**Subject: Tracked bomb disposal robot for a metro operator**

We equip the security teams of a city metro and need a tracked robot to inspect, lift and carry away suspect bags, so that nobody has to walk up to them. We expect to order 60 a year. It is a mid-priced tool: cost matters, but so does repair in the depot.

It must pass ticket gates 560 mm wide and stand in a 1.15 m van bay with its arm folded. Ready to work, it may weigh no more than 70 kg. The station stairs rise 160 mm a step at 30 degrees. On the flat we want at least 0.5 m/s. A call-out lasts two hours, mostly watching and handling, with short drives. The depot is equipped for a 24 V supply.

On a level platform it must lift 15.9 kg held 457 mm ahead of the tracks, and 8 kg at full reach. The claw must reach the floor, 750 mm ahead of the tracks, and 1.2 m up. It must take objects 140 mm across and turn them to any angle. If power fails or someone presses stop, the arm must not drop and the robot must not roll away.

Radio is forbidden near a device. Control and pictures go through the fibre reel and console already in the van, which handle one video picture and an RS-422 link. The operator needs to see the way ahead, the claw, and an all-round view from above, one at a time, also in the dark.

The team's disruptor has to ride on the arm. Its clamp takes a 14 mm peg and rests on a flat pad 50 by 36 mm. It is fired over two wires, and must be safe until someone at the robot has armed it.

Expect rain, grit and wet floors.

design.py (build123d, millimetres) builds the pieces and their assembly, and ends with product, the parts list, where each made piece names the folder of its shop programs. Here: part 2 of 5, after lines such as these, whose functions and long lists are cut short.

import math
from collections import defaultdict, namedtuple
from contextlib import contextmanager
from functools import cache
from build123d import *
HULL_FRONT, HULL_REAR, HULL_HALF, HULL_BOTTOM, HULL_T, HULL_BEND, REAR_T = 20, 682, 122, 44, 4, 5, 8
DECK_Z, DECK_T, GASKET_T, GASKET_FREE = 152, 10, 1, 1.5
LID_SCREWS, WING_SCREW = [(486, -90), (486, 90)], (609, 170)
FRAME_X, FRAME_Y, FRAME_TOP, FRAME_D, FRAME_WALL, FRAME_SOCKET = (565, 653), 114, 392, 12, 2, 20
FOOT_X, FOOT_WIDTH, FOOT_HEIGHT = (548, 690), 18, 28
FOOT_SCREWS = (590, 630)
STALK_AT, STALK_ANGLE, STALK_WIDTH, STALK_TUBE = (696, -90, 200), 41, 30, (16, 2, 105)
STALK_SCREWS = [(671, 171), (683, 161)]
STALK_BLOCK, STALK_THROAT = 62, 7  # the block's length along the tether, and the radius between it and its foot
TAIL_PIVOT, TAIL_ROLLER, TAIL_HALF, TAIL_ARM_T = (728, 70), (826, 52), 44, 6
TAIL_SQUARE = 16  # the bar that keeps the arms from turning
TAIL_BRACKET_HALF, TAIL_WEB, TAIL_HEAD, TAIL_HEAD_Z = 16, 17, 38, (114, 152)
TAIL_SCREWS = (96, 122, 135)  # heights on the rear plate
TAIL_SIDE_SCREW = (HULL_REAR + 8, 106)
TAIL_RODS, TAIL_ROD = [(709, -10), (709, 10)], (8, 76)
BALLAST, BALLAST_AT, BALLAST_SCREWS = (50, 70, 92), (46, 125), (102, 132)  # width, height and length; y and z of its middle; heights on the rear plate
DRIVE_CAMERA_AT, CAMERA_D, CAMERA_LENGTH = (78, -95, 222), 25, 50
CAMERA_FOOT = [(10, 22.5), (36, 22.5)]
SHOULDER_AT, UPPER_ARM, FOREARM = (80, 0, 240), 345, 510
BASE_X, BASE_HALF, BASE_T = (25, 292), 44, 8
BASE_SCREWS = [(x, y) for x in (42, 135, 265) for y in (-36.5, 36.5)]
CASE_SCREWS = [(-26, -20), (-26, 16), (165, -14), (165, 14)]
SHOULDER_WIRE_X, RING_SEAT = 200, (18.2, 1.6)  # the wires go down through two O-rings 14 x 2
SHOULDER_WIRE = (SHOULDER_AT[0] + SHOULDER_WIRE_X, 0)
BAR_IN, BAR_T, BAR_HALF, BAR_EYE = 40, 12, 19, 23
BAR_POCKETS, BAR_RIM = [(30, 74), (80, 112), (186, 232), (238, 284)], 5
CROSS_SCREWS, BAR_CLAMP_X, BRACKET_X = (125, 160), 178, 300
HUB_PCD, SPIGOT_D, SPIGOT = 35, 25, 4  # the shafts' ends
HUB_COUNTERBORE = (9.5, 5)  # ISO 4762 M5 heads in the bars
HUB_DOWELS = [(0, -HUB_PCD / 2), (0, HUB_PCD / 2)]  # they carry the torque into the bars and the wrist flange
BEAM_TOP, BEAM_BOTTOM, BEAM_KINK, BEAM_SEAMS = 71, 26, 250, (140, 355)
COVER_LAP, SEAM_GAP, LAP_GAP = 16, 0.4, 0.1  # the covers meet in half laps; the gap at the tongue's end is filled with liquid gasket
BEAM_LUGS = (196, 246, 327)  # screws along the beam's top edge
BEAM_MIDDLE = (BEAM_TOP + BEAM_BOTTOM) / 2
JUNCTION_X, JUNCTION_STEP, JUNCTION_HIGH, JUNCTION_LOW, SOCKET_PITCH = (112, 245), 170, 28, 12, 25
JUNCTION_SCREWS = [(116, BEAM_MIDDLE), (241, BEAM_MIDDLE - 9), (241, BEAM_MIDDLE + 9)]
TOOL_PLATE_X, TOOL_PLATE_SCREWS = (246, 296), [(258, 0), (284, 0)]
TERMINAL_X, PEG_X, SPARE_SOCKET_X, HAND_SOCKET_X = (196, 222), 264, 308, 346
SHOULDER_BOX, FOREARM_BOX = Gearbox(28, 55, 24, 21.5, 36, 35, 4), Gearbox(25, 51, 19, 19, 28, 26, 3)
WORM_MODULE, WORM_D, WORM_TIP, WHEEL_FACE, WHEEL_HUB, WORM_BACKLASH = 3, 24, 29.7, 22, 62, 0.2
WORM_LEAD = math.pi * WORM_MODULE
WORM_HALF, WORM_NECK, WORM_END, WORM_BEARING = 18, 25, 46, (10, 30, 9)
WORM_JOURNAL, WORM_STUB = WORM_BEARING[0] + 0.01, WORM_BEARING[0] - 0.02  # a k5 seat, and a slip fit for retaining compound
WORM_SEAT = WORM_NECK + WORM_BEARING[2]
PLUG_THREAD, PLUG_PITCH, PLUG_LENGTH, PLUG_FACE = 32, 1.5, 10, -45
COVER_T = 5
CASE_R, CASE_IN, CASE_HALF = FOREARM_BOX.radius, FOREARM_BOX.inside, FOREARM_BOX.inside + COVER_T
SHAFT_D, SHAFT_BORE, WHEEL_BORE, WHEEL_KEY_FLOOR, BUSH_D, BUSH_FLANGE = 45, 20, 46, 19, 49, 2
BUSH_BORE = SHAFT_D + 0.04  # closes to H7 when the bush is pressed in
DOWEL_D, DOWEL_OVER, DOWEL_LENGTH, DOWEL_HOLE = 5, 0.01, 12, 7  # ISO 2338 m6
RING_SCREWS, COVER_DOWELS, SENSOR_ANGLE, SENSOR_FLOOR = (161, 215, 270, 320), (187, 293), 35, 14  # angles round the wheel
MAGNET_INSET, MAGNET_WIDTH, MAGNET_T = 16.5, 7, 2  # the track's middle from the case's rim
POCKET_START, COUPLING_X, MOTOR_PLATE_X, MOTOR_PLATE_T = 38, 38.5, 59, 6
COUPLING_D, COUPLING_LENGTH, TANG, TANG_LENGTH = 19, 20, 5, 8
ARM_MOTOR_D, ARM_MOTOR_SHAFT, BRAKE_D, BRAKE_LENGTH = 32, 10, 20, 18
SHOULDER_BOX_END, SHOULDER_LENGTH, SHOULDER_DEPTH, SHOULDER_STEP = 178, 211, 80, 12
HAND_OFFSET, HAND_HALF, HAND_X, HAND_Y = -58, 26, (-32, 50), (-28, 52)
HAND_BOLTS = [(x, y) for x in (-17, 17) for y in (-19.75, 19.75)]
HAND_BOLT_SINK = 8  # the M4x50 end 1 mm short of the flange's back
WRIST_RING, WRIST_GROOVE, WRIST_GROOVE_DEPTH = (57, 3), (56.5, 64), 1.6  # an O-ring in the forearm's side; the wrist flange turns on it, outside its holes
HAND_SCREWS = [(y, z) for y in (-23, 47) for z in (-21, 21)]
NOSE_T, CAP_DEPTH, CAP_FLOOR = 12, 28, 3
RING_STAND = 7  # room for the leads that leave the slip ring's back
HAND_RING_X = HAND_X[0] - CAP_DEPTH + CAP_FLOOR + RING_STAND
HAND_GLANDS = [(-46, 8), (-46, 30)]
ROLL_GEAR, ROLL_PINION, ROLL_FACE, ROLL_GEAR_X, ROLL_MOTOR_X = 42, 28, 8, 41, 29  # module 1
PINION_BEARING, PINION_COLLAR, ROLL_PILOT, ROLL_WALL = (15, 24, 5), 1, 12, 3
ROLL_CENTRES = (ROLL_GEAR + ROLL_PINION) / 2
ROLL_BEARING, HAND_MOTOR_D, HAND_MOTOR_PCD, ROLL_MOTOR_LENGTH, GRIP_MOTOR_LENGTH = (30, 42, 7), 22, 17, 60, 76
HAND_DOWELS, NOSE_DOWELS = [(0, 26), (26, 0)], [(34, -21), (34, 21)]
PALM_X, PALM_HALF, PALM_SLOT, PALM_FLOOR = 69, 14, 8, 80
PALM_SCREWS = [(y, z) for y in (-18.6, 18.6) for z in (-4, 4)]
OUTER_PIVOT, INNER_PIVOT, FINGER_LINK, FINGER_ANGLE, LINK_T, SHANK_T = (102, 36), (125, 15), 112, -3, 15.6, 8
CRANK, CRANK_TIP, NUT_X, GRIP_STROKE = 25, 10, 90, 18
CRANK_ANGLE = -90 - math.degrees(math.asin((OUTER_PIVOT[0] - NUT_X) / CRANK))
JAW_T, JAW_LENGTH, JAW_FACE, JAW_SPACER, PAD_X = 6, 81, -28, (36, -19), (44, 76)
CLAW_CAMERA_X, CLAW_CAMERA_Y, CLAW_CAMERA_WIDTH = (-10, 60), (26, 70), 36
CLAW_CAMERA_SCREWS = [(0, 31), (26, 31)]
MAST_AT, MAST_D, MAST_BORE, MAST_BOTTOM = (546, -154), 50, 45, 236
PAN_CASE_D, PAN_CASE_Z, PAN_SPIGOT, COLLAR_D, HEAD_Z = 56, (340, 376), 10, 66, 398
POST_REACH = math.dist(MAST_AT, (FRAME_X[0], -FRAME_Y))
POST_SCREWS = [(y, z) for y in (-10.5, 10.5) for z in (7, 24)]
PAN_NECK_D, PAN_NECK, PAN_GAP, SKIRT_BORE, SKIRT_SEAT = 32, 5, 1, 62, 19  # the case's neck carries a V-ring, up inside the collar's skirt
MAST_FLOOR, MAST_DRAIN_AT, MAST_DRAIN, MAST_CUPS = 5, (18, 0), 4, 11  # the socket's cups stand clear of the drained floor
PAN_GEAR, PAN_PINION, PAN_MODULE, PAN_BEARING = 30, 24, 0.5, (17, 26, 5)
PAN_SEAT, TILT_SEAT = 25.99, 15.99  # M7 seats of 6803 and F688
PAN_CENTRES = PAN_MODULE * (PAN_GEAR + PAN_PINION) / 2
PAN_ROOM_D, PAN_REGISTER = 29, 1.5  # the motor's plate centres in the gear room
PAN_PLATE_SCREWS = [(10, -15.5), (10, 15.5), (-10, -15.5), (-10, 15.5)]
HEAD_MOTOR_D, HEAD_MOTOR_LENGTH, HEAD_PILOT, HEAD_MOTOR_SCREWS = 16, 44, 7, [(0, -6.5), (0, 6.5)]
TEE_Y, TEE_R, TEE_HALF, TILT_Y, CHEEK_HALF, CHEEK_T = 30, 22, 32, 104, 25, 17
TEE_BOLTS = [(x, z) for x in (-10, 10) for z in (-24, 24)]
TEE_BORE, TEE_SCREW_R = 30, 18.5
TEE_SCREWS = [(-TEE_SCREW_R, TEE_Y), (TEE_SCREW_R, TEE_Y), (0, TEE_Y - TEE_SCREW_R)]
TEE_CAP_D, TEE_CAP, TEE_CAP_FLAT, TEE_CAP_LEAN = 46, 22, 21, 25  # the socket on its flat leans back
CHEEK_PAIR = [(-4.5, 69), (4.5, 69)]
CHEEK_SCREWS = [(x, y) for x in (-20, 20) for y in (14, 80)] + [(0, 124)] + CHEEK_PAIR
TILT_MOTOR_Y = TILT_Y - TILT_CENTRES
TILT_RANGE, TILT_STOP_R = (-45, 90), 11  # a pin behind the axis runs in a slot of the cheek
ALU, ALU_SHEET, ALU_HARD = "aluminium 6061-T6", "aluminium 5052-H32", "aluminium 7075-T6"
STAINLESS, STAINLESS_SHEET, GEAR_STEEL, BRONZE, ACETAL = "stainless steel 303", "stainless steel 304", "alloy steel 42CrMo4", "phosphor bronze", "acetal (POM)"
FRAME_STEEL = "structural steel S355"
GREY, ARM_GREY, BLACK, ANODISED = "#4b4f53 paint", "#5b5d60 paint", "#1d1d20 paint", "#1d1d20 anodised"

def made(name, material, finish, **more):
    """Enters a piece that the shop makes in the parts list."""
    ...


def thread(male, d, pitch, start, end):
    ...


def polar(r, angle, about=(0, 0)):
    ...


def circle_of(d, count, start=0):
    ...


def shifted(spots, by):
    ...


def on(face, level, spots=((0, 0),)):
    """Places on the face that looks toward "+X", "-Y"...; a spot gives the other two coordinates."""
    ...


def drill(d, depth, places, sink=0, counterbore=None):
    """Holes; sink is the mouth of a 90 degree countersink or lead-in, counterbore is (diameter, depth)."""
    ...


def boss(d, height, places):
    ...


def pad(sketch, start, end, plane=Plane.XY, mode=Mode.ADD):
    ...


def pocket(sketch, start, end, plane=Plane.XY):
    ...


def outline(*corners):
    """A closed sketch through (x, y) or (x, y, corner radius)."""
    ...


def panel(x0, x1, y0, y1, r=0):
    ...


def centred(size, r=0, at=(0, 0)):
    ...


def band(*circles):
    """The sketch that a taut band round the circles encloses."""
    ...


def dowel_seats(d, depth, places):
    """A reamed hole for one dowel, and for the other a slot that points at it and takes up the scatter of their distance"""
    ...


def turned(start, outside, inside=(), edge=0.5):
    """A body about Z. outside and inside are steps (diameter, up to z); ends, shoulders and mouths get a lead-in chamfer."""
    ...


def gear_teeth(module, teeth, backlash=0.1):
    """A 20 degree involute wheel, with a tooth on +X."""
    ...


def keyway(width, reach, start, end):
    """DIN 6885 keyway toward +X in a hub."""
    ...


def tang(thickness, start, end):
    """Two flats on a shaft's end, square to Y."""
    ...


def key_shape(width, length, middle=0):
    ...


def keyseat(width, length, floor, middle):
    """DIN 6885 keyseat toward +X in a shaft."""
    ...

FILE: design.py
@made("Camera mount", ALU, "#3a3c40 paint")
def make_camera_mount():
    height = DRIVE_CAMERA_AT[2] - DECK_Z
    with BuildPart() as mount:  # the drive camera looks along -X
        pad(outline((-9, -height), (29, -height), (29, 6 - height), (9, 6 - height, 7), (9, -26, 7), (17, -18, 4), (17, 17, 16.5), (-17, 17, 16.5), (-17, -18, 4), (-9, -26, 7)), 0, 46, Plane.YZ)
        drill(CAMERA_D + 0.2, 46, on("+X", 46), sink=CAMERA_D + 1.2)
        drill(4, 6, on("-Y", -17, [(23, 0)]))
        drill(5.5, 6, on("-Z", -height, CAMERA_FOOT))
    return mount.part


# ---------------------------------------------------------------- rear frame, tether stalk and tail

def frame_tube(start, end):
    turned(start, [(FRAME_D, end)], [(FRAME_D - 2 * FRAME_WALL, end)], edge=0)


def mitre(z, way):
    pocket(outline((-10, z + 10 * way), (10, z - 10 * way), (10, z + 20 * way), (-10, z + 20 * way)), -10, 10, Plane.XZ)


POST_LENGTH = FRAME_TOP - (DECK_Z + FOOT_HEIGHT - FRAME_SOCKET)


@made("Frame post", FRAME_STEEL, BLACK)
def make_frame_post():
    with BuildPart() as post:
        frame_tube(0, POST_LENGTH + FRAME_D)
        mitre(POST_LENGTH, 1)
        drill(4, FRAME_D, on("+X", FRAME_D / 2, [(0, FRAME_SOCKET / 2)]))  # pinned in its foot
    return post.part


@made("Frame bow", FRAME_STEEL, BLACK)
def make_frame_bow():
    with BuildPart() as bow:
        frame_tube(-FRAME_Y - FRAME_D, FRAME_Y + FRAME_D)
        mitre(FRAME_Y, 1)
        mitre(-FRAME_Y, -1)
    return bow.part


RAIL_LENGTH = FRAME_X[1] - FRAME_X[0] - FRAME_D


@made("Frame rail", FRAME_STEEL, BLACK)
def make_frame_rail():
    with BuildPart() as rail:  # a solid rod, so that the weld fills its square ends
        boss(FRAME_D - 2, RAIL_LENGTH, on("+Z", 0))
    return rail.part


@made("Frame foot", ALU, BLACK)
def make_frame_foot():
    top, half = DECK_Z + FOOT_HEIGHT, FOOT_WIDTH / 2
    with BuildPart() as foot:
        pad(outline((FOOT_X[0] - 14, DECK_Z), (FOOT_X[1], DECK_Z), (FOOT_X[1], top, 4), (FOOT_X[0], top, 4), (FOOT_X[0] - 14, DECK_Z + 8, 4)), -half, half, Plane.XZ)
        drill(FRAME_D + 0.2, FRAME_SOCKET, on("+Z", top, [(x, 0) for x in FRAME_X]))
        drill(6.6, FOOT_HEIGHT, on("+Z", top, [(x, 0) for x in FOOT_SCREWS]), counterbore=(11, 7))
        drill(4, FOOT_WIDTH, on("-Y", -half, [(x, top - FRAME_SOCKET / 2) for x in FRAME_X]))
        drill(6.6, FOOT_WIDTH, on("-Y", -half, STALK_SCREWS))
        drill(6, FOOT_WIDTH, on("-Y", -half, [WING_SCREW]))
    return foot.part


STALK = Location(Plane(STALK_AT, (1, 0, 0), (0, -1, 0))) * Rot(0, 0, STALK_ANGLE)  # X along the tether


def in_stalk(x, z):
    spot = (STALK.inverse() * Pos(x, STALK_AT[1], z)).position
    return spot.X, spot.Y


@made("Stalk block", ALU, "#38383b paint")
def make_stalk_block():
    half = STALK_WIDTH / 2
    with BuildPart() as block:
        pad(outline((0, 20, 3), (0, -9, STALK_THROAT), (*in_stalk(664, 180), 3), (*in_stalk(664, 154), 3), (*in_stalk(694, 154), 3), (10, -20, 7),
                    (STALK_BLOCK, -20, 3), (STALK_BLOCK, 20, 3)), -half, half)
        drill(12.5, STALK_BLOCK + STALK_THROAT, on("+X", STALK_BLOCK))  # the fibre's way runs on through the throat's radius
        drill(STALK_TUBE[0] + 0.1, 25, on("+X", STALK_BLOCK), sink=17)
        drill(6, 16, on("+Z", half, [in_stalk(*s) for s in STALK_SCREWS]))
        drill(5, 10, on("+Z", half, [(50, 0)]))
    return block.part


@made("Stalk tube", STAINLESS_SHEET, "stainless steel")
def make_stalk_tube():
    d, wall, length = STALK_TUBE
    with BuildPart() as tube:
        turned(0, [(d, length)], [(d - 2 * wall, length)], edge=0)
    return tube.part


@made("Stalk head", ALU, "#38383b paint")
def make_stalk_head():
    with BuildPart() as head:
        turned(0, [(40, 42)], [(STALK_TUBE[0] + 0.1, 14), (12.5, 30), (12, 42)], edge=1)  # M12 x 1.5 for the fibre coupler
        drill(5, 14, on("+X", 20, [(0, 7)]))
    return head.part


@cache
def tail_bracket_blank():
    (x, z), (neck, top), half = TAIL_PIVOT, TAIL_HEAD_Z, TAIL_BRACKET_HALF
    web, head = HULL_REAR + TAIL_WEB, HULL_REAR + TAIL_HEAD
    with BuildPart() as blank:
        pad(outline((HULL_REAR, z - 16), (x + 16, z - 16, 14), (x + 16, z + 16, 14), (web, z + 16, 4.5), (web, neck, 4.5), (head, neck, 2), (head, top, 4), (HULL_REAR, top)), -half, half)
        drill(TAIL_SQUARE - 0.5, 2 * half, on("+Z", half, [TAIL_PIVOT]))
        drill(6.6, TAIL_WEB, on("+X", web, [(TAIL_SCREWS[0], 0)]))
        drill(6.6, TAIL_HEAD, on("+X", head, [(h, 0) for h in TAIL_SCREWS[1:]]), counterbore=(11, 6))
        drill(TAIL_ROD[0] + 0.1, TAIL_ROD[1], on("+Y", top, TAIL_RODS))
        drill(5, 12, on("+Z", half, [TAIL_SIDE_SCREW]) + on("-Z", -half, [TAIL_SIDE_SCREW]))
    return blank.part


@made("Tail bracket", ALU, BLACK)
def make_tail_bracket():
    with BuildPart() as bracket:
        add(tail_bracket_blank())
        pocket(centred((TAIL_SQUARE + 0.1, TAIL_SQUARE + 0.1), 0, TAIL_PIVOT), -TAIL_BRACKET_HALF, TAIL_BRACKET_HALF)
    return bracket.part


@made("Tail rod", STAINLESS, "chrome")
def make_tail_rod():
    with BuildPart() as rod:  # a strut between the bracket's foot and head, set in retaining compound
        turned(-TAIL_ROD[1], [(TAIL_ROD[0], 0)])
    return rod.part


@made("Tail bar", FRAME_STEEL, "zinc steel")
def make_tail_bar():
    end = TAIL_HALF + TAIL_ARM_T - 0.5
    with BuildPart() as bar:
        pad(centred((TAIL_SQUARE, TAIL_SQUARE)), -end, end)
        drill(8, 18, on("+Z", end) + on("-Z", -end))
    return bar.part


@made("Tail barrel", ALU, "aluminium")
def make_tail_barrel():
    with BuildPart() as barrel:
        turned(TAIL_BRACKET_HALF, [(28, TAIL_HALF)], [(23, TAIL_HALF)])
    return barrel.part


@made("Tail arm", FRAME_STEEL, BLACK)
def make_tail_arm():
    knee = (TAIL_PIVOT[0] + 30, TAIL_ROLLER[1] + 2)
    with BuildPart() as arm:
        pad(band((*TAIL_PIVOT, 17), (*knee, 10)), 0, TAIL_ARM_T)
        pad(band((*knee, 10), (*TAIL_ROLLER, 9)), 0, TAIL_ARM_T)
        pocket(centred((TAIL_SQUARE + 0.2, TAIL_SQUARE + 0.2), 0, TAIL_PIVOT), 0, TAIL_ARM_T)
        drill(6.6, TAIL_ARM_T, on("+Z", TAIL_ARM_T, [TAIL_ROLLER]))
    return arm.part


@made("Tail axle", STAINLESS, "stainless steel")
def make_tail_axle():
    with BuildPart() as part:
        turned(-TAIL_HALF, [(12, TAIL_HALF)], [(6, 14 - TAIL_HALF), (0, TAIL_HALF - 14), (6, TAIL_HALF)])
    return part.part


@made("Tail roller", ACETAL, "black plastic")
def make_tail_roller():
    end = TAIL_HALF - 0.5
    with BuildPart() as roller:
        turned(-end, [(36, 12 - end), (22, end - 12), (36, end)], [(12.2, end)], edge=1)
    return roller.part


@made("Ballast", FRAME_STEEL, BLACK)
def make_ballast():
    width, height, length = BALLAST
    with BuildPart() as block:  # one on each side of the tail, against the load in the claw
        pad(centred((width, height)), 0, length)
        chamfer(block.edges().group_by(Axis.Z)[-1], 2)
        drill(9, length, on("+Z", length, [(0, z - BALLAST_AT[1]) for z in BALLAST_SCREWS]))
    return block.part


# ---------------------------------------------------------------- worm drives

def centres(box):
    return (WORM_D + box.teeth * WORM_MODULE) / 2


def on_rim(box, angles):
    return [polar(box.radius - 4.8, angle) for angle in angles]


def magnet_ring(box):
    """Its bore and diameter: in each case the middle of its track lies under the sensor's element."""
    track = 2 * (box.radius - MAGNET_INSET)
    return round(track - MAGNET_WIDTH), round(track + MAGNET_WIDTH)


def plate_screws(box):
    return [(MOTOR_PLATE_X + MOTOR_PLATE_T / 2, centres(box) + y) for y in (-5, 5)]


@cache
def worm_blank():
    with BuildPart() as blank:
        turned(-WORM_SEAT, [(WORM_JOURNAL, -WORM_NECK), (15, -WORM_HALF), (WORM_TIP, WORM_HALF), (15, WORM_NECK), (WORM_STUB, WORM_END)])
    return blank.part


WORM_ROOT = WORM_D / 2 - 1.25 * WORM_MODULE


def worm_gap(r):
    """Width of the worm's groove at a radius."""
    return WORM_LEAD / 2 + 0.15 + 2 * (r - WORM_D / 2) * math.tan(math.radians(20))


@made("Worm", GEAR_STEEL, "steel")
def make_worm():
    top = WORM_D / 2 + WORM_MODULE + 0.5
    section = outline((WORM_ROOT, -worm_gap(WORM_ROOT) / 2), (top, -worm_gap(top) / 2), (top, worm_gap(top) / 2), (WORM_ROOT, worm_gap(WORM_ROOT) / 2))
    with BuildPart() as groove:
        with BuildLine():
            Helix(WORM_LEAD, WORM_LEAD, WORM_D / 2)
        sweep(Plane.XZ * section, is_frenet=True)
    with BuildPart() as worm:
        add(worm_blank())
        for k in range(-3, 3):
            add(Pos(0, 0, k * WORM_LEAD) * groove.part, mode=Mode.SUBTRACT)
        tang(TANG - 0.1, WORM_END - TANG_LENGTH, WORM_END)
    return worm.part


@made("Worm coupling", GEAR_STEEL, "blackened steel")
def make_worm_coupling():
    with BuildPart() as sleeve:  # an Oldham coupling: its crossed slots float on the tangs of worm and motor
        turned(0, [(COUPLING_D, COUPLING_LENGTH)])
        pocket(centred((COUPLING_D + 2, TANG)), 0, TANG_LENGTH)
        pocket(centred((TANG, COUPLING_D + 2)), COUPLING_LENGTH - TANG_LENGTH, COUPLING_LENGTH)
    return sleeve.part


@made("Worm plug", ALU, "#5b5d60 anodised", threads=[thread(True, PLUG_THREAD, PLUG_PITCH, (0, 0, 2), (0, 0, PLUG_LENGTH))])
def make_worm_plug():
    with BuildPart() as plug:  # its rim preloads the outer ring; a pin spanner turns it
        turned(0, [(29.5, 2), (PLUG_THREAD, PLUG_LENGTH)], [(22, 2), (0, PLUG_LENGTH)])
        drill(4.1, 4, on("+Z", PLUG_LENGTH, circle_of(18, 2)))
    return plug.part


def motor_plate(box):
    a, b, c = box.pocket - 0.1, box.inside, 8  # the sensor's wires pass its cut corners
    with BuildPart() as plate:
        pad(outline((a - c, -b), (a, c - b), (a, b - c), (a - c, b), (c - a, b), (-a, b - c), (-a, c - b), (c - a, -b)), 0, MOTOR_PLATE_T)
        drill(14, MOTOR_PLATE_T, on("+Z", MOTOR_PLATE_T), sink=15)
        drill(box.motor_screw + 0.4, MOTOR_PLATE_T, on("+Z", MOTOR_PLATE_T, circle_of(box.motor_pcd, 4, 45)))
        drill(3, 8, on("+Y", b, [(y - centres(box), MOTOR_PLATE_T / 2) for _, y in plate_screws(box)]))
    return plate.part


@made("Motor plate", ALU, "aluminium")
def make_motor_plate():
    return motor_plate(FOREARM_BOX)


@made("Shoulder motor plate", ALU, "aluminium")
def make_shoulder_motor_plate():
    return motor_plate(SHOULDER_BOX)


@made("Pivot bush", BRONZE, "bronze")
def make_pivot_bush():
    with BuildPart() as bush:
        turned(-BUSH_FLANGE, [(58, 0), (BUSH_D + 0.06, 3.7)], [(BUSH_BORE, 3.7)], edge=0.3)
    return bush.part


def hub_half(box):
    return box.inside - BUSH_FLANGE - 0.1


def wheel_shaft(box, start, before, after, inside):
    """Two journals, and between them the seat with two keys and the collar that the wheel is pressed against."""
    hub = hub_half(box)
    turned(start, [*before, (SHAFT_D - 0.04, 0.4 - hub), (WHEEL_BORE + 0.05, hub - 2), (50, hub - 0.2), *after], inside)
    for side in (-1, 1):
        pocket(key_shape(8, box.key, -1), *sorted((side * WHEEL_KEY_FLOOR, side * WHEEL_BORE)), Plane.YZ)


def shaft_end(face, level, tap=5, depth=16):
    drill(tap, depth, on(face, level, circle_of(HUB_PCD, 4, 45)))
    drill(6, DOWEL_HOLE, on(face, level, HUB_DOWELS))


def pivot_shaft(box):
    end = BAR_IN + SPIGOT
    with BuildPart() as shaft:
        wheel_shaft(box, -end, [(SPIGOT_D - 0.04, -BAR_IN)], [(SHAFT_D - 0.04, BAR_IN), (SPIGOT_D - 0.04, end)], [(SHAFT_BORE, end)])
        shaft_end("+Z", BAR_IN)
        shaft_end("-Z", -BAR_IN)
    return shaft.part


@made("Pivot shaft", ALU_HARD, "aluminium")
def make_pivot_shaft():
    return pivot_shaft(FOREARM_BOX)


@made("Shoulder shaft", ALU_HARD, "aluminium")
def make_shoulder_shaft():
    return pivot_shaft(SHOULDER_BOX)


WRIST_SHAFT_END, HAND_FACE = -CASE_HALF - 1, HAND_OFFSET + HAND_HALF


@made("Wrist shaft", ALU_HARD, "aluminium")
def make_wrist_shaft():
    end = CASE_IN + 3.5
    with BuildPart() as shaft:  # its spigot centres the flange and the hand
        wheel_shaft(FOREARM_BOX, HAND_FACE - SPIGOT, [(SPIGOT_D - 0.04, WRIST_SHAFT_END)], [(SHAFT_D - 0.04, end)], [(SHAFT_BORE, -3), (30, end)])
        shaft_end("-Z", WRIST_SHAFT_END, tap=4, depth=12)
    return shaft.part


def worm_case(box, x=0, way=1, face=PLUG_FACE):
    """The rooms of one worm drive, with the wheel at x and the motor toward way."""
    def spots(places):
        return [(x + way * a, b) for a, b in places]
    drill(box.teeth * WORM_MODULE + 8, 2 * box.inside, on("+Z", box.inside, [(x, 0)]))
    drill(BUSH_D, COVER_T, on("+Z", -box.inside, [(x, 0)]))  # H7
    pocket(band(*[(*spot, 4.5) for spot in spots(polar(box.radius + r, SENSOR_ANGLE) for r in (-12, 11))]), SENSOR_FLOOR, box.inside)
    drill(DOWEL_D, 9.7, on("+Z", box.inside, spots(on_rim(box, COVER_DOWELS))))
    drill(3, 8, on("+Z", SENSOR_FLOOR, spots(on_rim(box, [SENSOR_ANGLE]))))
    drill(3.4, COVER_T, on("-Z", -box.inside - COVER_T, spots(plate_screws(box))), sink=6.8)
    mouth = on("-X" if way > 0 else "+X", x + way * face, [(centres(box), 0)])
    drill(22, POCKET_START + 3 - face, mouth)
    drill(WORM_BEARING[1], WORM_SEAT - face, mouth)  # H7 seats of 7200 B
    drill(PLUG_THREAD, -WORM_SEAT - face, mouth)


def plug_thread(box, x=0, way=1, face=PLUG_FACE):
    return thread(False, PLUG_THREAD, PLUG_PITCH, (x + way * face, centres(box), 0), (x - way * WORM_SEAT, centres(box), 0))


def gear_cover(sketch, screws):
    pad(sketch, 0, COVER_T)
    drill(3.4, COVER_T, on("+Z", COVER_T, screws), sink=6.8)


def cover_dowels(box, x=0, way=1):
    """They line the cover's bush up with the case's, and carry its load"""
    dowel_seats(DOWEL_D, 4, on("-Z", 0, [(x + way * a, b) for a, b in on_rim(box, COVER_DOWELS)]))


# ---------------------------------------------------------------- arm

TOP_ROW, BOTTOM_ROW = BEAM_TOP - 4.2, BEAM_BOTTOM + 3.8
SHOULDER_COVER_SCREWS = on_rim(SHOULDER_BOX, RING_SCREWS) + [(-46, 75), (30, 75), (150, 75.5), (186, 75.5), (202, 33.2), (171, 18), (100, 17)]
DRUM_SCREWS = on_rim(FOREARM_BOX, RING_SCREWS) + [(-20, TOP_ROW), (44, TOP_ROW)]
ELBOW_COVER_SCREWS = DRUM_SCREWS + [(134, BOTTOM_ROW)]
LAP_SCREWS = [(150, BOTTOM_ROW), (346, 26)]
BEAM_COVER_SCREWS = LAP_SCREWS + [(BEAM_LUGS[1], BOTTOM_ROW)] + [(x, TOP_ROW) for x in BEAM_LUGS]
WRIST_COVER_SCREWS = [(FOREARM - x, y) for x, y in DRUM_SCREWS + [(145, 25), (58, 19)]]
FILLER = on("-Y", -SHOULDER_BOX.radius, [(0, -3)])


def shoulder_outline():
    """The shoulder case hangs worm down: its +Y is toward the deck."""
    r = SHOULDER_BOX.radius
    return outline((-r, -r, r - 0.5), (r, -r, r - 4), (r, SHOULDER_STEP, 9), (SHOULDER_BOX_END, SHOULDER_STEP, 6), (SHOULDER_BOX_END, 29, 9),
                   (SHOULDER_LENGTH, 29, 6), (SHOULDER_LENGTH, SHOULDER_DEPTH), (-r, SHOULDER_DEPTH))


@made("Shoulder case", ALU, GREY, threads=[plug_thread(SHOULDER_BOX, face=-SHOULDER_BOX.radius)])
def make_shoulder_case():
    box, y, end = SHOULDER_BOX, centres(SHOULDER_BOX), SHOULDER_LENGTH - 4
    slim = ARM_MOTOR_D / 2 + 0.5
    room = [(POCKET_START, y - box.pocket), (70, y - box.pocket), (80, 22), (162, 22), (172, y - slim), (end, y - slim),
            (end, y + slim), (142, y + slim), (134, y + box.pocket), (POCKET_START, y + box.pocket)]
    with BuildPart() as case:
        pad(shoulder_outline(), -box.inside - COVER_T, box.inside)
        pocket(outline(*[(*corner, 5.5) for corner in room]), -box.inside, box.inside)
        worm_case(box, face=-box.radius)
        drill(3, 8, on("+Z", box.inside, SHOULDER_COVER_SCREWS))
        drill(6, 12, on("+Y", SHOULDER_DEPTH, CASE_SCREWS))
        drill(10.5, 20, on("+Y", SHOULDER_DEPTH, [(SHOULDER_WIRE_X, 0)]))
        drill(8, 16, FILLER)
    return case.part


@made("Shoulder cover", ALU, GREY)
def make_shoulder_cover():
    with BuildPart() as cover:
        gear_cover(shoulder_outline(), SHOULDER_COVER_SCREWS)
        drill(BUSH_D, COVER_T, on("+Z", COVER_T))
        cover_dowels(SHOULDER_BOX)
    return cover.part


@made("Arm base", ALU, GREY)
def make_arm_base():
    with BuildPart() as base:
        pad(panel(*BASE_X, -BASE_HALF, BASE_HALF, 8), 0, BASE_T)
        drill(9, BASE_T, on("+Z", BASE_T, BASE_SCREWS))
        drill(6.6, BASE_T, on("-Z", 0, shifted(CASE_SCREWS, SHOULDER_AT)), sink=13.5)
        drill(12.5, BASE_T, on("+Z", BASE_T, [SHOULDER_WIRE]), counterbore=RING_SEAT)
        drill(*RING_SEAT, on("-Z", 0, [SHOULDER_WIRE]))
    return base.part


BRACKET_SCREWS = [(BRACKET_X - 8, 0), (BRACKET_X + 8, 0)]
HUB_SCREWS = circle_of(HUB_PCD, 4, 45) + shifted(circle_of(HUB_PCD, 4, 45), (UPPER_ARM, 0))


@made("Arm bar", ALU_HARD, "#47494c paint")
def make_arm_bar():
    eyes = [(0, 0), (UPPER_ARM, 0)]
    with BuildPart() as bar:
        with BuildSketch() as shape:
            add(panel(0, UPPER_ARM, -BAR_HALF, BAR_HALF))
            with Locations(*eyes):
                Circle(BAR_EYE + 1)
            fillet(shape.vertices().filter_by(lambda v: abs(abs(v.Y) - BAR_HALF) < 0.01), 12)
        extrude(amount=BAR_T)
        for span in BAR_POCKETS:
            pocket(panel(*span, BAR_RIM - BAR_HALF, BAR_HALF - BAR_RIM, 6.5), 0, BAR_T - BAR_RIM)
        drill(SPIGOT_D, SPIGOT + 0.5, on("-Z", 0, eyes), sink=SPIGOT_D + 1)
        for eye in eyes:
            dowel_seats(6, DOWEL_HOLE, on("-Z", 0, shifted(HUB_DOWELS, eye)))
        drill(5.5, BAR_T, on("+Z", BAR_T, HUB_SCREWS), counterbore=HUB_COUNTERBORE)
        drill(6.6, BAR_T, on("+Z", BAR_T, [(x, 0) for x in CROSS_SCREWS]))
        drill(4, BAR_T, on("+Z", BAR_T, [(BAR_CLAMP_X, 0), *BRACKET_SCREWS]))
    return bar.part


@made("Cross piece", ALU, "#47494c paint")
def make_cross_piece():
    spots = [(x, 0) for x in CROSS_SCREWS]
    with BuildPart() as cross:
        pad(band((*spots[0], 8), (*spots[1], 8)), -BAR_IN, BAR_IN)
        drill(6, 17, on("+Z", BAR_IN, spots) + on("-Z", -BAR_IN, spots))
        drill(12, 16, on("+Y", 8, [(sum(CROSS_SCREWS) / 2, side * BAR_IN / 2) for side in (-1, 1)]))
    return cross.part


ELBOW_CLAMP_AT = (BRACKET_X, 30)


@made("Cable bracket", ALU, ANODISED)
def make_cable_bracket():
    with BuildPart() as bracket:
        pad(panel(BRACKET_X - 17, BRACKET_X + 17, -7, ELBOW_CLAMP_AT[1] + 8, 4), 0, 4)
        drill(4.5, 4, on("-Z", 0, BRACKET_SCREWS), sink=9)
        drill(4, 4, on("-Z", 0, [ELBOW_CLAMP_AT]))
    return bracket.part


@cache
def forearm_outline():
    with BuildSketch(mode=Mode.PRIVATE) as shape:
        add(outline((PLUG_FACE, 0), (20, BEAM_BOTTOM), (BEAM_KINK, BEAM_BOTTOM, 200), (FOREARM - 20, 12), (FOREARM - PLUG_FACE, 0),
                    (FOREARM - PLUG_FACE, BEAM_TOP, 11.5), (PLUG_FACE, BEAM_TOP, 11.5)))
        with Locations((0, 0), (FOREARM, 0)):
            Circle(CASE_R)
        for corner in ((45, BEAM_BOTTOM), (FOREARM - 49, 13), (PLUG_FACE, 24), (FOREARM - PLUG_FACE, 24)):
            fillet(shape.vertices().sort_by_distance((*corner, 0))[0], 11)
    return shape.sketch


@made("Forearm", ALU, ARM_GREY, threads=[plug_thread(FOREARM_BOX), plug_thread(FOREARM_BOX, FOREARM, -1)])
def make_forearm():
    low, high = [centres(FOREARM_BOX) + side * FOREARM_BOX.pocket for side in (-1, 1)]
    lug = TOP_ROW - 3.8
    end = [(POCKET_START, low), (POCKET_START, lug), (49, lug), (55, high)]
    first, _, last = BEAM_LUGS
    top = [(first - 11, high), (first - 4, lug), (first + 4, lug), (first + 11, high), (226, high), (236, lug), (292, lug), (300, high - 1),
           (last - 11, high - 1), (last - 4, lug), (last + 4, lug), (last + 11, high - 1), (360, high - 1), (368, high)]
    bottom = [(FOREARM - 70, low), (FOREARM - 82, 20), (FOREARM - 126, 22.5), (FOREARM - 136, low), (262, low), (254, low + 2.5), (132, low + 2.5), (127, low)]
    with BuildPart() as arm:
        pad(forearm_outline(), -CASE_HALF, CASE_IN)
        pocket(outline(*[(*corner, 5.5) for corner in end + top + [(FOREARM - x, y) for x, y in end[::-1]] + bottom]), -CASE_IN, CASE_IN)  # motor and cable way
        worm_case(FOREARM_BOX)
        worm_case(FOREARM_BOX, FOREARM, -1)
        with BuildSketch(Plane.XY.offset(-CASE_HALF)):
            with Locations((FOREARM, 0)):
                Circle(WRIST_GROOVE[1] / 2)
                Circle(WRIST_GROOVE[0] / 2, mode=Mode.SUBTRACT)
        extrude(amount=WRIST_GROOVE_DEPTH, mode=Mode.SUBTRACT)
        pocket(panel(172, 232, BEAM_MIDDLE - 10, BEAM_MIDDLE + 10, 5.5), -CASE_HALF, -CASE_IN)  # wires from the junction block
        drill(3, 8, on("+Z", CASE_IN, ELBOW_COVER_SCREWS + BEAM_COVER_SCREWS + WRIST_COVER_SCREWS))
        drill(3, COVER_T, on("-Z", -CASE_HALF, JUNCTION_SCREWS))
        drill(6.6, COVER_T, on("-Z", -CASE_HALF, [(PEG_X, BEAM_MIDDLE)]))
        drill(4, 9, on("+Y", BEAM_TOP, TOOL_PLATE_SCREWS))
        drill(12, 9, on("+Y", BEAM_TOP, [(SPARE_SOCKET_X, 0), (HAND_SOCKET_X, 0)]))  # M12 x 1 sockets
    return arm.part


def forearm_cover(start, end, screws):
    with BuildSketch(mode=Mode.PRIVATE) as shape:
        add(forearm_outline())
        add(panel(start, end, -100, 100), mode=Mode.INTERSECT)
    gear_cover(shape.sketch, screws)


def rebate(start, end, face):
    """Half of a lap, cut in the cover's face at that level."""
    pocket(panel(start, end, -100, 100), *sorted((COVER_T / 2, face)))


@made("Elbow cover", ALU, ARM_GREY)
def make_elbow_cover():
    with BuildPart() as cover:
        forearm_cover(-100, BEAM_SEAMS[0] + COVER_LAP, ELBOW_COVER_SCREWS)
        rebate(BEAM_SEAMS[0] - SEAM_GAP, FOREARM, COVER_T)
        drill(3.4, COVER_T, on("+Z", COVER_T, LAP_SCREWS[:1]))
        drill(BUSH_D, COVER_T, on("+Z", COVER_T))
        cover_dowels(FOREARM_BOX)
    return cover.part


@made("Beam cover", ALU, ARM_GREY)
def make_beam_cover():
    with BuildPart() as cover:
        forearm_cover(*BEAM_SEAMS, BEAM_COVER_SCREWS)
        rebate(0, BEAM_SEAMS[0] + COVER_LAP + LAP_GAP, 0)
        rebate(BEAM_SEAMS[1] - COVER_LAP - LAP_GAP, FOREARM, 0)
    return cover.part

@made("Wrist cover", ALU, ARM_GREY)
def make_wrist_cover():
    with BuildPart() as cover:
        forearm_cover(BEAM_SEAMS[1] - COVER_LAP, FOREARM + 100, WRIST_COVER_SCREWS)
        rebate(0, BEAM_SEAMS[1] + SEAM_GAP, COVER_T)
        drill(3.4, COVER_T, on("+Z", COVER_T, LAP_SCREWS[1:]))
        drill(BUSH_D, 3.8, on("-Z", 0, [(FOREARM, 0)]))
        cover_dowels(FOREARM_BOX, FOREARM, -1)
    return cover.part


@made("Junction block", ALU, ANODISED)
def make_junction_block():
    x0, x1, y = *JUNCTION_X, BEAM_MIDDLE
    with BuildPart() as block:  # z = 0 lies on the forearm's left side
        pad(panel(x0, JUNCTION_STEP, y - 25, y + 25, 2), -JUNCTION_HIGH, 0)
        pad(outline((JUNCTION_STEP - 4, y - 25), (JUNCTION_STEP + 4, y - 17, 8), (x1, y - 17, 3), (x1, y + 17, 3), (JUNCTION_STEP + 4, y + 17, 8), (JUNCTION_STEP - 4, y + 25)), -JUNCTION_LOW, 0)
        pocket(panel(x0 + 9, JUNCTION_STEP - 6, y - 18, y + 18, 4.5), 3 - JUNCTION_HIGH, 0)  # a land of 4.5 for the gasket
        pocket(panel(x0 + 20, x1 - 11, y - 11, y + 11, 4.5), 3 - JUNCTION_LOW, 0)
        drill(16, 15, on("-X", x0, [(y + s * SOCKET_PITCH / 2, -JUNCTION_HIGH / 2) for s in (-1, 1)]))  # M16 x 1.5
        drill(8, 3, on("-Z", -JUNCTION_LOW, [(x, y) for x in TERMINAL_X]))  # M8 x 0.75
        drill(3.4, JUNCTION_HIGH, on("-Z", -JUNCTION_HIGH, JUNCTION_SCREWS), counterbore=(6, 3))
    return block.part


@made("Tool plate", ALU, ANODISED)
def make_tool_plate():
    with BuildPart() as plate:  # the disruptor's clamp bears on it
        pad(panel(*TOOL_PLATE_X, -18, 18, 3), 0, 3)
        drill(4.5, 3, on("+Z", 3, TOOL_PLATE_SCREWS), sink=9)
    return plate.part


@made("Tool peg", STAINLESS, "#55585c paint")
def make_tool_peg():
    with BuildPart() as peg:
        turned(0, [(20, 6), (14, 38)], [(6, 14), (0, 38)], edge=1)
    return peg.part


# ---------------------------------------------------------------- hand and claw

FLANGE_T = WRIST_SHAFT_END - HAND_FACE


@made("Wrist flange", ALU_HARD, ANODISED)
def make_wrist_flange():
    with BuildPart() as flange:  # screwed and dowelled to the shaft's shoulder
        turned(0, [(64, FLANGE_T)], [(SPIGOT_D, FLANGE_T)])
        drill(4, FLANGE_T, on("-Z", 0, HAND_BOLTS))
        drill(DOWEL_D, FLANGE_T, on("-Z", 0, HAND_DOWELS))
        dowel_seats(6, FLANGE_T, on("-Z", 0, HUB_DOWELS))
        drill(4.5, FLANGE_T, on("-Z", 0, circle_of(HUB_PCD, 4, 45)), sink=9)  # ISO 10642 M4, whose heads pass the spigot
    return flange.part


def hand_section():
    return panel(*HAND_Y, -HAND_HALF, HAND_HALF, 5)


ROLL_MOTOR_SCREWS = circle_of(HAND_MOTOR_PCD, 6)  # by friction they hold 6.1 N m, of the motor's 4.7 at most


@made("Hand case", ALU, ANODISED)
def make_hand_case():
    (rear, front), floor, motor = HAND_X, ROLL_GEAR_X - PINION_COLLAR, (ROLL_CENTRES, 0)
    with BuildPart() as case:
        pad(hand_section(), rear, front, Plane.YZ)
        pocket(band((0, 0, 23), (*motor, 15.6)), floor, front, Plane.YZ)  # gear room
        drill(32, front - rear, on("-X", rear))
        drill(ROLL_BEARING[1], ROLL_BEARING[2], on("-X", rear), sink=43)  # H7 seat of 6806
        drill(37, ROLL_BEARING[2] + 1, on("-X", rear))
        drill(HAND_MOTOR_D + 1, ROLL_MOTOR_X - rear, on("-X", rear, [motor]))
        drill(21.5, floor - ROLL_MOTOR_X - ROLL_WALL, on("+X", floor, [motor]))
        drill(*PINION_BEARING[1:], on("+X", floor, [motor]), sink=PINION_BEARING[1] + 1)  # H7 seat of 6802
        drill(ROLL_PILOT, ROLL_WALL, on("+X", ROLL_MOTOR_X + ROLL_WALL, [motor]))  # H7, in line with it
        drill(2.4, ROLL_WALL, on("+X", ROLL_MOTOR_X + ROLL_WALL, shifted(ROLL_MOTOR_SCREWS, motor)))
        drill(3, 9, on("+X", front, HAND_SCREWS) + on("-X", rear, HAND_SCREWS))
        drill(SPIGOT_D, SPIGOT + 0.5, on("+Z", HAND_HALF), sink=SPIGOT_D + 1)
        dowel_seats(DOWEL_D, DOWEL_HOLE, on("+Z", HAND_HALF, HAND_DOWELS))
        drill(DOWEL_D, DOWEL_HOLE, on("+X", front, NOSE_DOWELS))
        drill(4.5, 2 * HAND_HALF, on("-Z", -HAND_HALF, HAND_BOLTS), counterbore=(8, HAND_BOLT_SINK))
        drill(4, 10, on("-Z", -HAND_HALF, CLAW_CAMERA_SCREWS))
    return case.part


@made("Hand nose", ALU, ANODISED)
def make_hand_nose():
    with BuildPart() as nose:
        pad(hand_section(), 0, NOSE_T)
        drill(37, NOSE_T, on("+Z", NOSE_T))
        drill(ROLL_BEARING[1], ROLL_BEARING[2], on("+Z", NOSE_T), sink=43)  # H7 seat of 6806
        drill(PINION_BEARING[1], PINION_BEARING[2] + 0.1, on("-Z", 0, [(ROLL_CENTRES, 0)]), sink=PINION_BEARING[1] + 1)  # H7 seat of 6802
        drill(20, PINION_BEARING[2] + 1, on("-Z", 0, [(ROLL_CENTRES, 0)]))
        dowel_seats(DOWEL_D, DOWEL_HOLE, on("-Z", 0, NOSE_DOWELS))
        drill(3.4, NOSE_T, on("+Z", NOSE_T, HAND_SCREWS), counterbore=(6, 6))
    return nose.part


SLIP_RING_SCREWS = [(0, -10), (0, 10)]


@made("Hand cap", ALU, ANODISED)
def make_hand_cap():
    with BuildPart() as cap:  # holds the slip ring and the hand's wiring
        pad(hand_section(), -CAP_DEPTH, 0)
        pocket(outline(*[(x, y, 5.5) for x, y in ((-24, -12), (-14, -22), (38, -22), (48, -12), (48, 12), (38, 22), (-14, 22), (-24, 12))]), CAP_FLOOR - CAP_DEPTH, 0)
        drill(3.4, CAP_DEPTH, on("-Z", -CAP_DEPTH, HAND_SCREWS), counterbore=(6, 9))
        boss(6.5, RING_STAND, on("+Z", CAP_FLOOR - CAP_DEPTH, SLIP_RING_SCREWS))
        drill(3, RING_STAND + 0.7, on("+Z", HAND_RING_X - HAND_X[0], SLIP_RING_SCREWS))
        drill(8, 5, on("-Y", -HAND_HALF, [(y, x - HAND_X[0]) for x, y in HAND_GLANDS]))  # M8 glands
    return cap.part


@made("Roll spindle", ALU_HARD, ANODISED)
def make_roll_spindle():
    rear, seat = HAND_X[0], ROLL_BEARING[0] - 0.02  # slip fit in 6806 and the gear, for retaining compound
    with BuildPart() as spindle:  # the grip motor lies inside it; DIN 471 groove at the rear
        turned(rear - 6, [(seat, rear - 1.6), (28.6, rear), (seat, PALM_X - 7), (33, PALM_X - 6), (47, PALM_X)], [(22.5, PALM_X - 8), (10, PALM_X)])
        drill(2.4, 8, on("+Z", PALM_X, circle_of(HAND_MOTOR_PCD, 3)), counterbore=(4.2, 3))
        drill(4, 6, on("+Z", PALM_X, PALM_SCREWS))
        keyseat(3, 8, 13.2, ROLL_GEAR_X + ROLL_FACE / 2)
    return spindle.part


@made("Roll gear", BRONZE, "bronze")
def make_roll_gear():
    with BuildPart() as gear:
        pad(gear_teeth(1, ROLL_GEAR), 0, ROLL_FACE)
        drill(ROLL_BEARING[0], ROLL_FACE, on("+Z", ROLL_FACE), sink=31)
        keyway(3, 16.4, 0, ROLL_FACE)
    return gear.part


@made("Roll pinion", GEAR_STEEL, "blackened steel")
def make_roll_pinion():
    journal, reach = PINION_BEARING[0] + 0.01, PINION_COLLAR + PINION_BEARING[2]  # k5
    with BuildPart() as gear:  # it runs between two bearings, 180 N each at most, so the motor's shaft brings torque only
        pad(gear_teeth(1, ROLL_PINION), 0, ROLL_FACE)
        turned(-reach, [(journal, -PINION_COLLAR), (17.5, ROLL_FACE + PINION_COLLAR), (journal, ROLL_FACE + reach)], edge=0.3)
        drill(6, ROLL_FACE + 2 * reach, on("-Z", -reach), sink=7)
        keyway(2, 4, -reach, ROLL_FACE + reach)
    return gear.part


@made("Grip screw", GEAR_STEEL, "zinc steel", threads=[thread(True, 8, 1.25, (0, 0, PALM_FLOOR + 0.5), (0, 0, 118))])
def make_grip_screw():
    with BuildPart() as screw:  # its collar runs between thrust washers; the motor's tang enters its slot
        turned(PALM_X - 5, [(7.9, PALM_X + 1), (16, PALM_X + 5), (7.9, PALM_FLOOR - 3), (6.2, PALM_FLOOR + 0.5), (8, 118)], edge=0.3)
        pocket(panel(-5, 5, -1.5, 1.5), PALM_X - 5, PALM_X - 0.5)
    return screw.part


@made("Grip nut", BRONZE, "bronze", threads=[thread(False, 8, 1.25, (-9, 0, 0), (9, 0, 0))])
def make_grip_nut():
    with BuildPart() as nut:
        pad(centred((18, 31), 1), -LINK_T / 2, LINK_T / 2)
        for side in (-1, 1):
            pocket(centred((CRANK_TIP + 0.1, 20), 3.2, (0, side * 15.5)), -LINK_T, LINK_T)
        drill(8, 18, on("+X", 9))
    return nut.part


def both_sides(*spots):
    return [(x, side * y) for x, y in spots for side in (1, -1)]


@made("Palm", ALU_HARD, ANODISED)
def make_palm():
    (ox, oy), (ix, iy) = OUTER_PIVOT, INNER_PIVOT
    half = [(PALM_X, 23.5, 0), (PALM_FLOOR, 23.5, 7), (ox - 1, oy + 10, 7), (ix + 7, iy + 3, 7), (ix + 7, iy - 7, 3)]
    with BuildPart() as palm:
        pad(outline(*half, (ix - 8, 0, 5.5), *[(x, -y, r) for x, y, r in half[::-1]]), -PALM_HALF, PALM_HALF)
        pocket(panel(PALM_FLOOR, 140, -50, 50), -PALM_SLOT, PALM_SLOT)
        pocket(band((92, 0, 6), (101, 0, 6)), -PALM_HALF, PALM_HALF)
        drill(5, 2 * PALM_HALF, on("+Z", PALM_HALF, both_sides(OUTER_PIVOT, INNER_PIVOT)))  # reamed
        drill(8.5, PALM_FLOOR - PALM_X, on("-X", PALM_X), counterbore=(17, 6.1))
        drill(4.5, PALM_FLOOR - PALM_X, on("+X", PALM_FLOOR, PALM_SCREWS), counterbore=(7.4, 4.5))
    return palm.part


def finger_link():
    with BuildSketch(mode=Mode.PRIVATE) as shape:
        add(panel(0, FINGER_LINK, -4.5, 4.5))
        with Locations((0, 0), (FINGER_LINK, 0)):
            Circle(6)
        fillet(shape.vertices().filter_by(lambda v: abs(abs(v.Y) - 4.5) < 0.01), 6)
    return shape.sketch


def slim_shank(start):
    for low in (-LINK_T / 2, SHANK_T / 2):
        pocket(panel(start, FINGER_LINK - 12, -8, 8), low, low + (LINK_T - SHANK_T) / 2)


@made("Inner link", ALU_HARD, "#3c3c42 anodised")
def make_inner_link():
    with BuildPart() as link:
        pad(finger_link(), -LINK_T / 2, LINK_T / 2)
        slim_shank(12)
        drill(5, LINK_T, on("+Z", LINK_T / 2, [(0, 0), (FINGER_LINK, 0)]))
    return link.part


@made("Outer link", ALU_HARD, "#3c3c42 anodised")
def make_outer_link():
    angle = CRANK_ANGLE - FINGER_ANGLE
    with BuildPart() as link:  # its crank's round tip rides in the nut
        with BuildSketch() as shape:
            add(finger_link())
            add(band((0, 0, 7), (*polar(CRANK, angle), 1.6)))
            add(band((0, 0, 7), (30, 0, 4)))
            with Locations(Location((*polar(CRANK, angle), 0), angle)):
                Circle(CRANK_TIP / 2)
            fillet(shape.vertices().sort_by_distance((*polar(9, angle / 2), 0))[0], 5)
            fillet(shape.vertices().sort_by_distance((*polar(CRANK - 5, angle), 0))[:2], 2.2)
        extrude(amount=LINK_T / 2, both=True)
        slim_shank(22)
        drill(5, LINK_T, on("+Z", LINK_T / 2, [(0, 0), (FINGER_LINK, 0)]))
    return link.part


JAW_AT = polar(FINGER_LINK, FINGER_ANGLE, OUTER_PIVOT)
JAW_PIVOTS = [(0, 0), (INNER_PIVOT[0] - OUTER_PIVOT[0], INNER_PIVOT[1] - OUTER_PIVOT[1])]
PAD_SEAT = [(PAD_X[0], JAW_FACE), (PAD_X[0] - 1.5, JAW_FACE + 3.5), (PAD_X[1] + 1.5, JAW_FACE + 3.5), (PAD_X[1], JAW_FACE)]  # a dovetail


@made("Jaw", ALU_HARD, "#2a2a2c anodised")
def make_jaw():
    with BuildPart() as jaw:
        pad(outline((-10, 0, 6), (19, JAW_FACE, 6), *PAD_SEAT, (JAW_LENGTH, JAW_FACE), (JAW_LENGTH, JAW_FACE + 8, 3), (30, -8, 10), (0, 9, 6)), 0, JAW_T)
        drill(5, JAW_T, on("+Z", JAW_T, JAW_PIVOTS))  # reamed
        drill(4.5, JAW_T, on("+Z", JAW_T, [JAW_SPACER]))
    return jaw.part


@made("Jaw pad", "rubber NBR", "black rubber")
def make_jaw_pad():
    ribs = [(x + along, JAW_FACE - out) for x in range(*PAD_X, 8) for along, out in ((1, 0), (2, 1.5), (6, 1.5), (7, 0))]
    with BuildPart() as grip:
        pad(outline(*PAD_SEAT, *ribs[::-1]), 0, JAW_T)
    return grip.part


@made("Jaw spacer", ALU, ANODISED)
def make_jaw_spacer():
    with BuildPart() as spacer:
        turned(-PALM_SLOT, [(12, PALM_SLOT)], [(4.5, PALM_SLOT)])
    return spacer.part


CLAW_CAMERA_AXIS = (CLAW_CAMERA_Y[1] - 18, -CLAW_CAMERA_WIDTH / 2)


@made("Claw camera case", ALU, "#3d3d3e anodised")
def make_claw_camera_case():
    (x0, x1), (y0, y1) = CLAW_CAMERA_X, CLAW_CAMERA_Y
    with BuildPart() as case:  # z = 0 lies on the hand's left side
        pad(outline((x0, y0, 3), (x1, y0, 3), (x1, y1, 3), (x0, y1, 3)), -CLAW_CAMERA_WIDTH, 0)
        drill(CAMERA_D + 0.2, 60, on("+X", x1, [CLAW_CAMERA_AXIS]), sink=CAMERA_D + 3)
        drill(10.5, x1 - x0, on("+X", x1, [CLAW_CAMERA_AXIS]))
        drill(4.5, CLAW_CAMERA_WIDTH, on("-Z", -CLAW_CAMERA_WIDTH, CLAW_CAMERA_SCREWS), counterbore=(8, 8))
        drill(4, 8, on("-Z", -CLAW_CAMERA_WIDTH, [(25, CLAW_CAMERA_AXIS[0])]))
    return case.part


# ---------------------------------------------------------------- camera mast

MAST_LENGTH, PAN_CASE_HEIGHT = PAN_CASE_Z[0] - MAST_BOTTOM, PAN_CASE_Z[1] - PAN_CASE_Z[0]
PAN_SHOULDER, COLLAR_UNDER = PAN_CASE_HEIGHT - PAN_NECK, PAN_CASE_HEIGHT + PAN_GAP


def mast_screws():
    return on("+Y", MAST_D / 2, [(0, -PAN_SPIGOT / 2)]) + on("-Y", -MAST_D / 2, [(0, -PAN_SPIGOT / 2)])


@made("Mast tube", ALU, ANODISED)
def make_mast_tube():
    with BuildPart() as tube:  # z = 0 at its rim; an M12 x 1 socket goes into its floor
        turned(-MAST_LENGTH, [(MAST_D, 0)], [(12, MAST_FLOOR - MAST_LENGTH), (MAST_BORE - 1, -15), (MAST_BORE, 0)])
        drill(3.4, 4, mast_screws())
        drill(MAST_DRAIN, MAST_FLOOR, on("-Z", -MAST_LENGTH, [MAST_DRAIN_AT]))
    return tube.part


@made("Pan case", ALU, ANODISED)
def make_pan_case():
    lug = POST_REACH - 0.5
    with BuildPart() as case:  # its lug is half of the clamp on the frame's post
        with BuildSketch() as shape:
            Circle(PAN_CASE_D / 2)
            add(panel(0, lug, -15, 15))
            fillet(shape.vertices().filter_by(lambda v: 0 < v.X < lug - 1), 7)
        extrude(amount=PAN_SHOULDER)
        boss(PAN_NECK_D, PAN_NECK, on("+Z", PAN_SHOULDER))
        boss(MAST_BORE - 0.05, PAN_SPIGOT, on("-Z", 0))
        drill(FRAME_D, PAN_CASE_HEIGHT, on("+Z", PAN_CASE_HEIGHT, [(POST_REACH, 0)]))
        drill(4, 10, on("+X", lug, POST_SCREWS))
        pocket(band((0, 0, PAN_ROOM_D / 2), (1.5 - PAN_CENTRES, 0, 9)), -PAN_SPIGOT, 16)  # gear room
        drill(23, PAN_CASE_HEIGHT, on("+Z", PAN_CASE_HEIGHT))
        drill(PAN_SEAT, PAN_BEARING[2], on("+Z", PAN_CASE_HEIGHT) + on("-Z", 16))
        drill(3, 8, on("-Z", -PAN_SPIGOT, PAN_PLATE_SCREWS))
        drill(3, 12, mast_screws())
    return case.part


@made("Post clamp", ALU, ANODISED)
def make_post_clamp():
    with BuildPart() as clamp:
        pad(outline((0.5, -15), (10, -15, 1), (10, 15, 1), (0.5, 15)), 0, PAN_SHOULDER)
        drill(FRAME_D, PAN_SHOULDER, on("+Z", PAN_SHOULDER))
        drill(4.5, 10, on("+X", 10, POST_SCREWS))
    return clamp.part


@made("Pan plate", ALU, "aluminium")
def make_pan_plate():
    with BuildPart() as plate:
        boss(MAST_BORE - 1.5, 3, on("+Z", 0))
        boss(PAN_ROOM_D - 0.06, PAN_REGISTER, on("+Z", 3))
        pocket(panel(-PAN_ROOM_D, -8, -PAN_ROOM_D, PAN_ROOM_D), 3, 3 + PAN_REGISTER)  # a flat, clear of the motor's screws
        drill(9, 3 + PAN_REGISTER, on("-Z", 0, [(0.5, 0)]))
        drill(HEAD_PILOT, 3, on("+Z", 3, [(-PAN_CENTRES, 0)]))  # H7
        drill(2.4, 3, on("+Z", 3, shifted(HEAD_MOTOR_SCREWS, (-PAN_CENTRES, 0))))
        drill(3.4, 3, on("+Z", 3, PAN_PLATE_SCREWS))
    return plate.part


COLLAR_TOP = HEAD_Z - PAN_CASE_Z[0]
PAN_RING_Z = COLLAR_TOP - 3  # the slip ring lies in the collar, so the head pans without end


def skirt_screws(d):
    """Their places on the collar, at that diameter."""
    return [Rot(0, 0, 45 + 90 * k) * on("+X", d / 2, [(0, COLLAR_UNDER + SKIRT_SEAT - 4)])[0] for k in range(4)]


@made("Pan spindle", ALU_HARD, ANODISED)
def make_pan_spindle():
    seat = PAN_BEARING[0] - 0.02  # slip fit in 6803, for retaining compound
    with BuildPart() as spindle:  # the head's wires run up its bore; DIN 471 groove
        turned(0, [(13.4, 13), (seat, 14.9), (16.2, 16), (seat, PAN_CASE_HEIGHT), (19.5, COLLAR_UNDER), (SKIRT_BORE - 0.08, COLLAR_UNDER + SKIRT_SEAT), (COLLAR_D, COLLAR_TOP)],
               [(9, 28), (11, PAN_RING_Z - 18.5), (13, PAN_RING_Z - 4), (27, COLLAR_TOP)])
        pad(gear_teeth(PAN_MODULE, PAN_GEAR, 0.1 * PAN_MODULE), 0, 6)
        drill(9, 8, on("-Z", 0), sink=10)
        drill(3, 9, on("+Z", PAN_RING_Z - 4, SLIP_RING_SCREWS))
        drill(4.5, COLLAR_TOP, on("-Z", COLLAR_UNDER, TEE_BOLTS), counterbore=(8, 8))
        drill(3, 9, skirt_screws(SKIRT_BORE))
    return spindle.part


@made("Pan skirt", ALU, ANODISED)
def make_pan_skirt():
    top = COLLAR_UNDER + SKIRT_SEAT
    with BuildPart() as skirt:  # it sheds rain outside the case and below the seal
        turned(COLLAR_UNDER - PAN_NECK, [(COLLAR_D, top)], [(SKIRT_BORE, top)], edge=0.3)
        drill(3.4, 4, skirt_screws(COLLAR_D))
    return skirt.part


@made("Pan pinion", GEAR_STEEL, "blackened steel")
def make_pan_pinion():
    face, hub_d, hub = 6, 10, 7
    with BuildPart() as gear:
        pad(gear_teeth(PAN_MODULE, PAN_PINION, 0.1 * PAN_MODULE), 0, face)
        boss(hub_d, hub, on("+Z", face))
        drill(4, face + hub, on("+Z", face + hub))
        drill(3, hub_d / 2, on("+X", hub_d / 2, [(0, face + hub / 2)]))
    return gear.part


@made("Head tee", ALU, ANODISED)
def make_head_tee():
    with BuildPart() as tee:  # the tilt motor lies in its bore
        with BuildSketch() as shape:
            add(panel(-16, 16, 0, TEE_Y))
            with Locations((0, TEE_Y)):
                Circle(TEE_R)
            fillet(shape.vertices().filter_by(lambda v: 1 < v.Y < TEE_Y - 1), 9)
        extrude(amount=TEE_HALF, both=True)
        drill(TEE_BORE, 2 * TEE_HALF, on("+Z", TEE_HALF, [(0, TEE_Y)]))
        drill(3, 9, on("+Z", TEE_HALF, TEE_SCREWS) + on("-Z", -TEE_HALF, TEE_SCREWS))
        drill(4, 10, on("-Y", 0, TEE_BOLTS))
        drill(13, 20, on("-Y", 0))
    return tee.part


def cheek_outline():
    return outline((-CHEEK_HALF, 5, 8), (CHEEK_HALF, 5, 8), (CHEEK_HALF, TILT_Y + CHEEK_HALF, 20), (-CHEEK_HALF, TILT_Y + CHEEK_HALF, 20))


@made("Tilt cheek", ALU, ANODISED)
def make_tilt_cheek():
    with BuildPart() as cheek:  # z = 0 lies on the tee; the belt runs in its pocket
        pad(cheek_outline(), -CHEEK_T, 0)
        pocket(band((0, TEE_Y, 12), (0, TILT_Y, 15)), -CHEEK_T, -4)
        pad(band(*[(*spot, 3) for spot in CHEEK_PAIR]), -CHEEK_T, -4)  # between the belt's runs, under the middle of the cover
        drill(TILT_SEAT, 4, on("+Z", 0, [(0, TILT_Y)]))
        drill(HEAD_PILOT, 4, on("+Z", 0, [(0, TILT_MOTOR_Y)]))  # H7
        with BuildSketch():
            with BuildLine(mode=Mode.PRIVATE) as sweep_of_pin:
                CenterArc((0, TILT_Y), TILT_STOP_R, 180 + TILT_RANGE[0], TILT_RANGE[1] - TILT_RANGE[0])
            SlotArc(sweep_of_pin.edge(), 3.2)
        extrude(amount=-3, mode=Mode.SUBTRACT)
        drill(2.4, 4, on("+Z", 0, shifted(HEAD_MOTOR_SCREWS, (0, TILT_MOTOR_Y))))
        drill(3.4, CHEEK_T, on("-Z", -CHEEK_T, TEE_SCREWS), counterbore=(6, 7))
        drill(3, 9, on("-Z", -CHEEK_T, CHEEK_SCREWS))
    return cheek.part


@made("Cheek cover", ALU, BLACK)
def make_cheek_cover():
    with BuildPart() as cover:
        pad(cheek_outline(), 0, 2)
        drill(3.4, 2, on("+Z", 2, CHEEK_SCREWS))
    return cover.part


@made("Plain cheek", ALU, ANODISED)
def make_plain_cheek():
    with BuildPart() as cheek:
        pad(cheek_outline(), 0, 5)
        drill(TILT_SEAT, 5, on("+Z", 5, [(0, TILT_Y)]))
        drill(TEE_BORE - 4, 5, on("+Z", 5, [(0, TEE_Y)]))
        drill(3.4, 5, on("+Z", 5, TEE_SCREWS))
        drill(3, 5, on("+Z", 5, CHEEK_PAIR))
    return cheek.part


@made("Tee cap", ALU, ANODISED)
def make_tee_cap():
    r, screws = TEE_CAP_D / 2, [polar(TEE_SCREW_R, angle - TEE_CAP_LEAN) for angle in (0, 180, 270)]
    with BuildPart() as cap:  # shuts the tee's bore outside the plain cheek, and carries the camera's socket
        boss(TEE_CAP_D, TEE_CAP, on("+Z", 0))
        pocket(panel(-r, r, TEE_CAP_FLAT, r), 0, TEE_CAP)
        drill(TEE_BORE, TEE_CAP - 3, on("-Z", 0))
        drill(3.4, TEE_CAP, on("+Z", TEE_CAP, screws), counterbore=(6, 3))
        drill(12, 10, on("+Y", TEE_CAP_FLAT, [(0, TEE_CAP / 2)]))  # M12 x 1 socket
    return cap.part


TRUNNION_SCREWS = [(0, -9.5), (0, 9.5)]
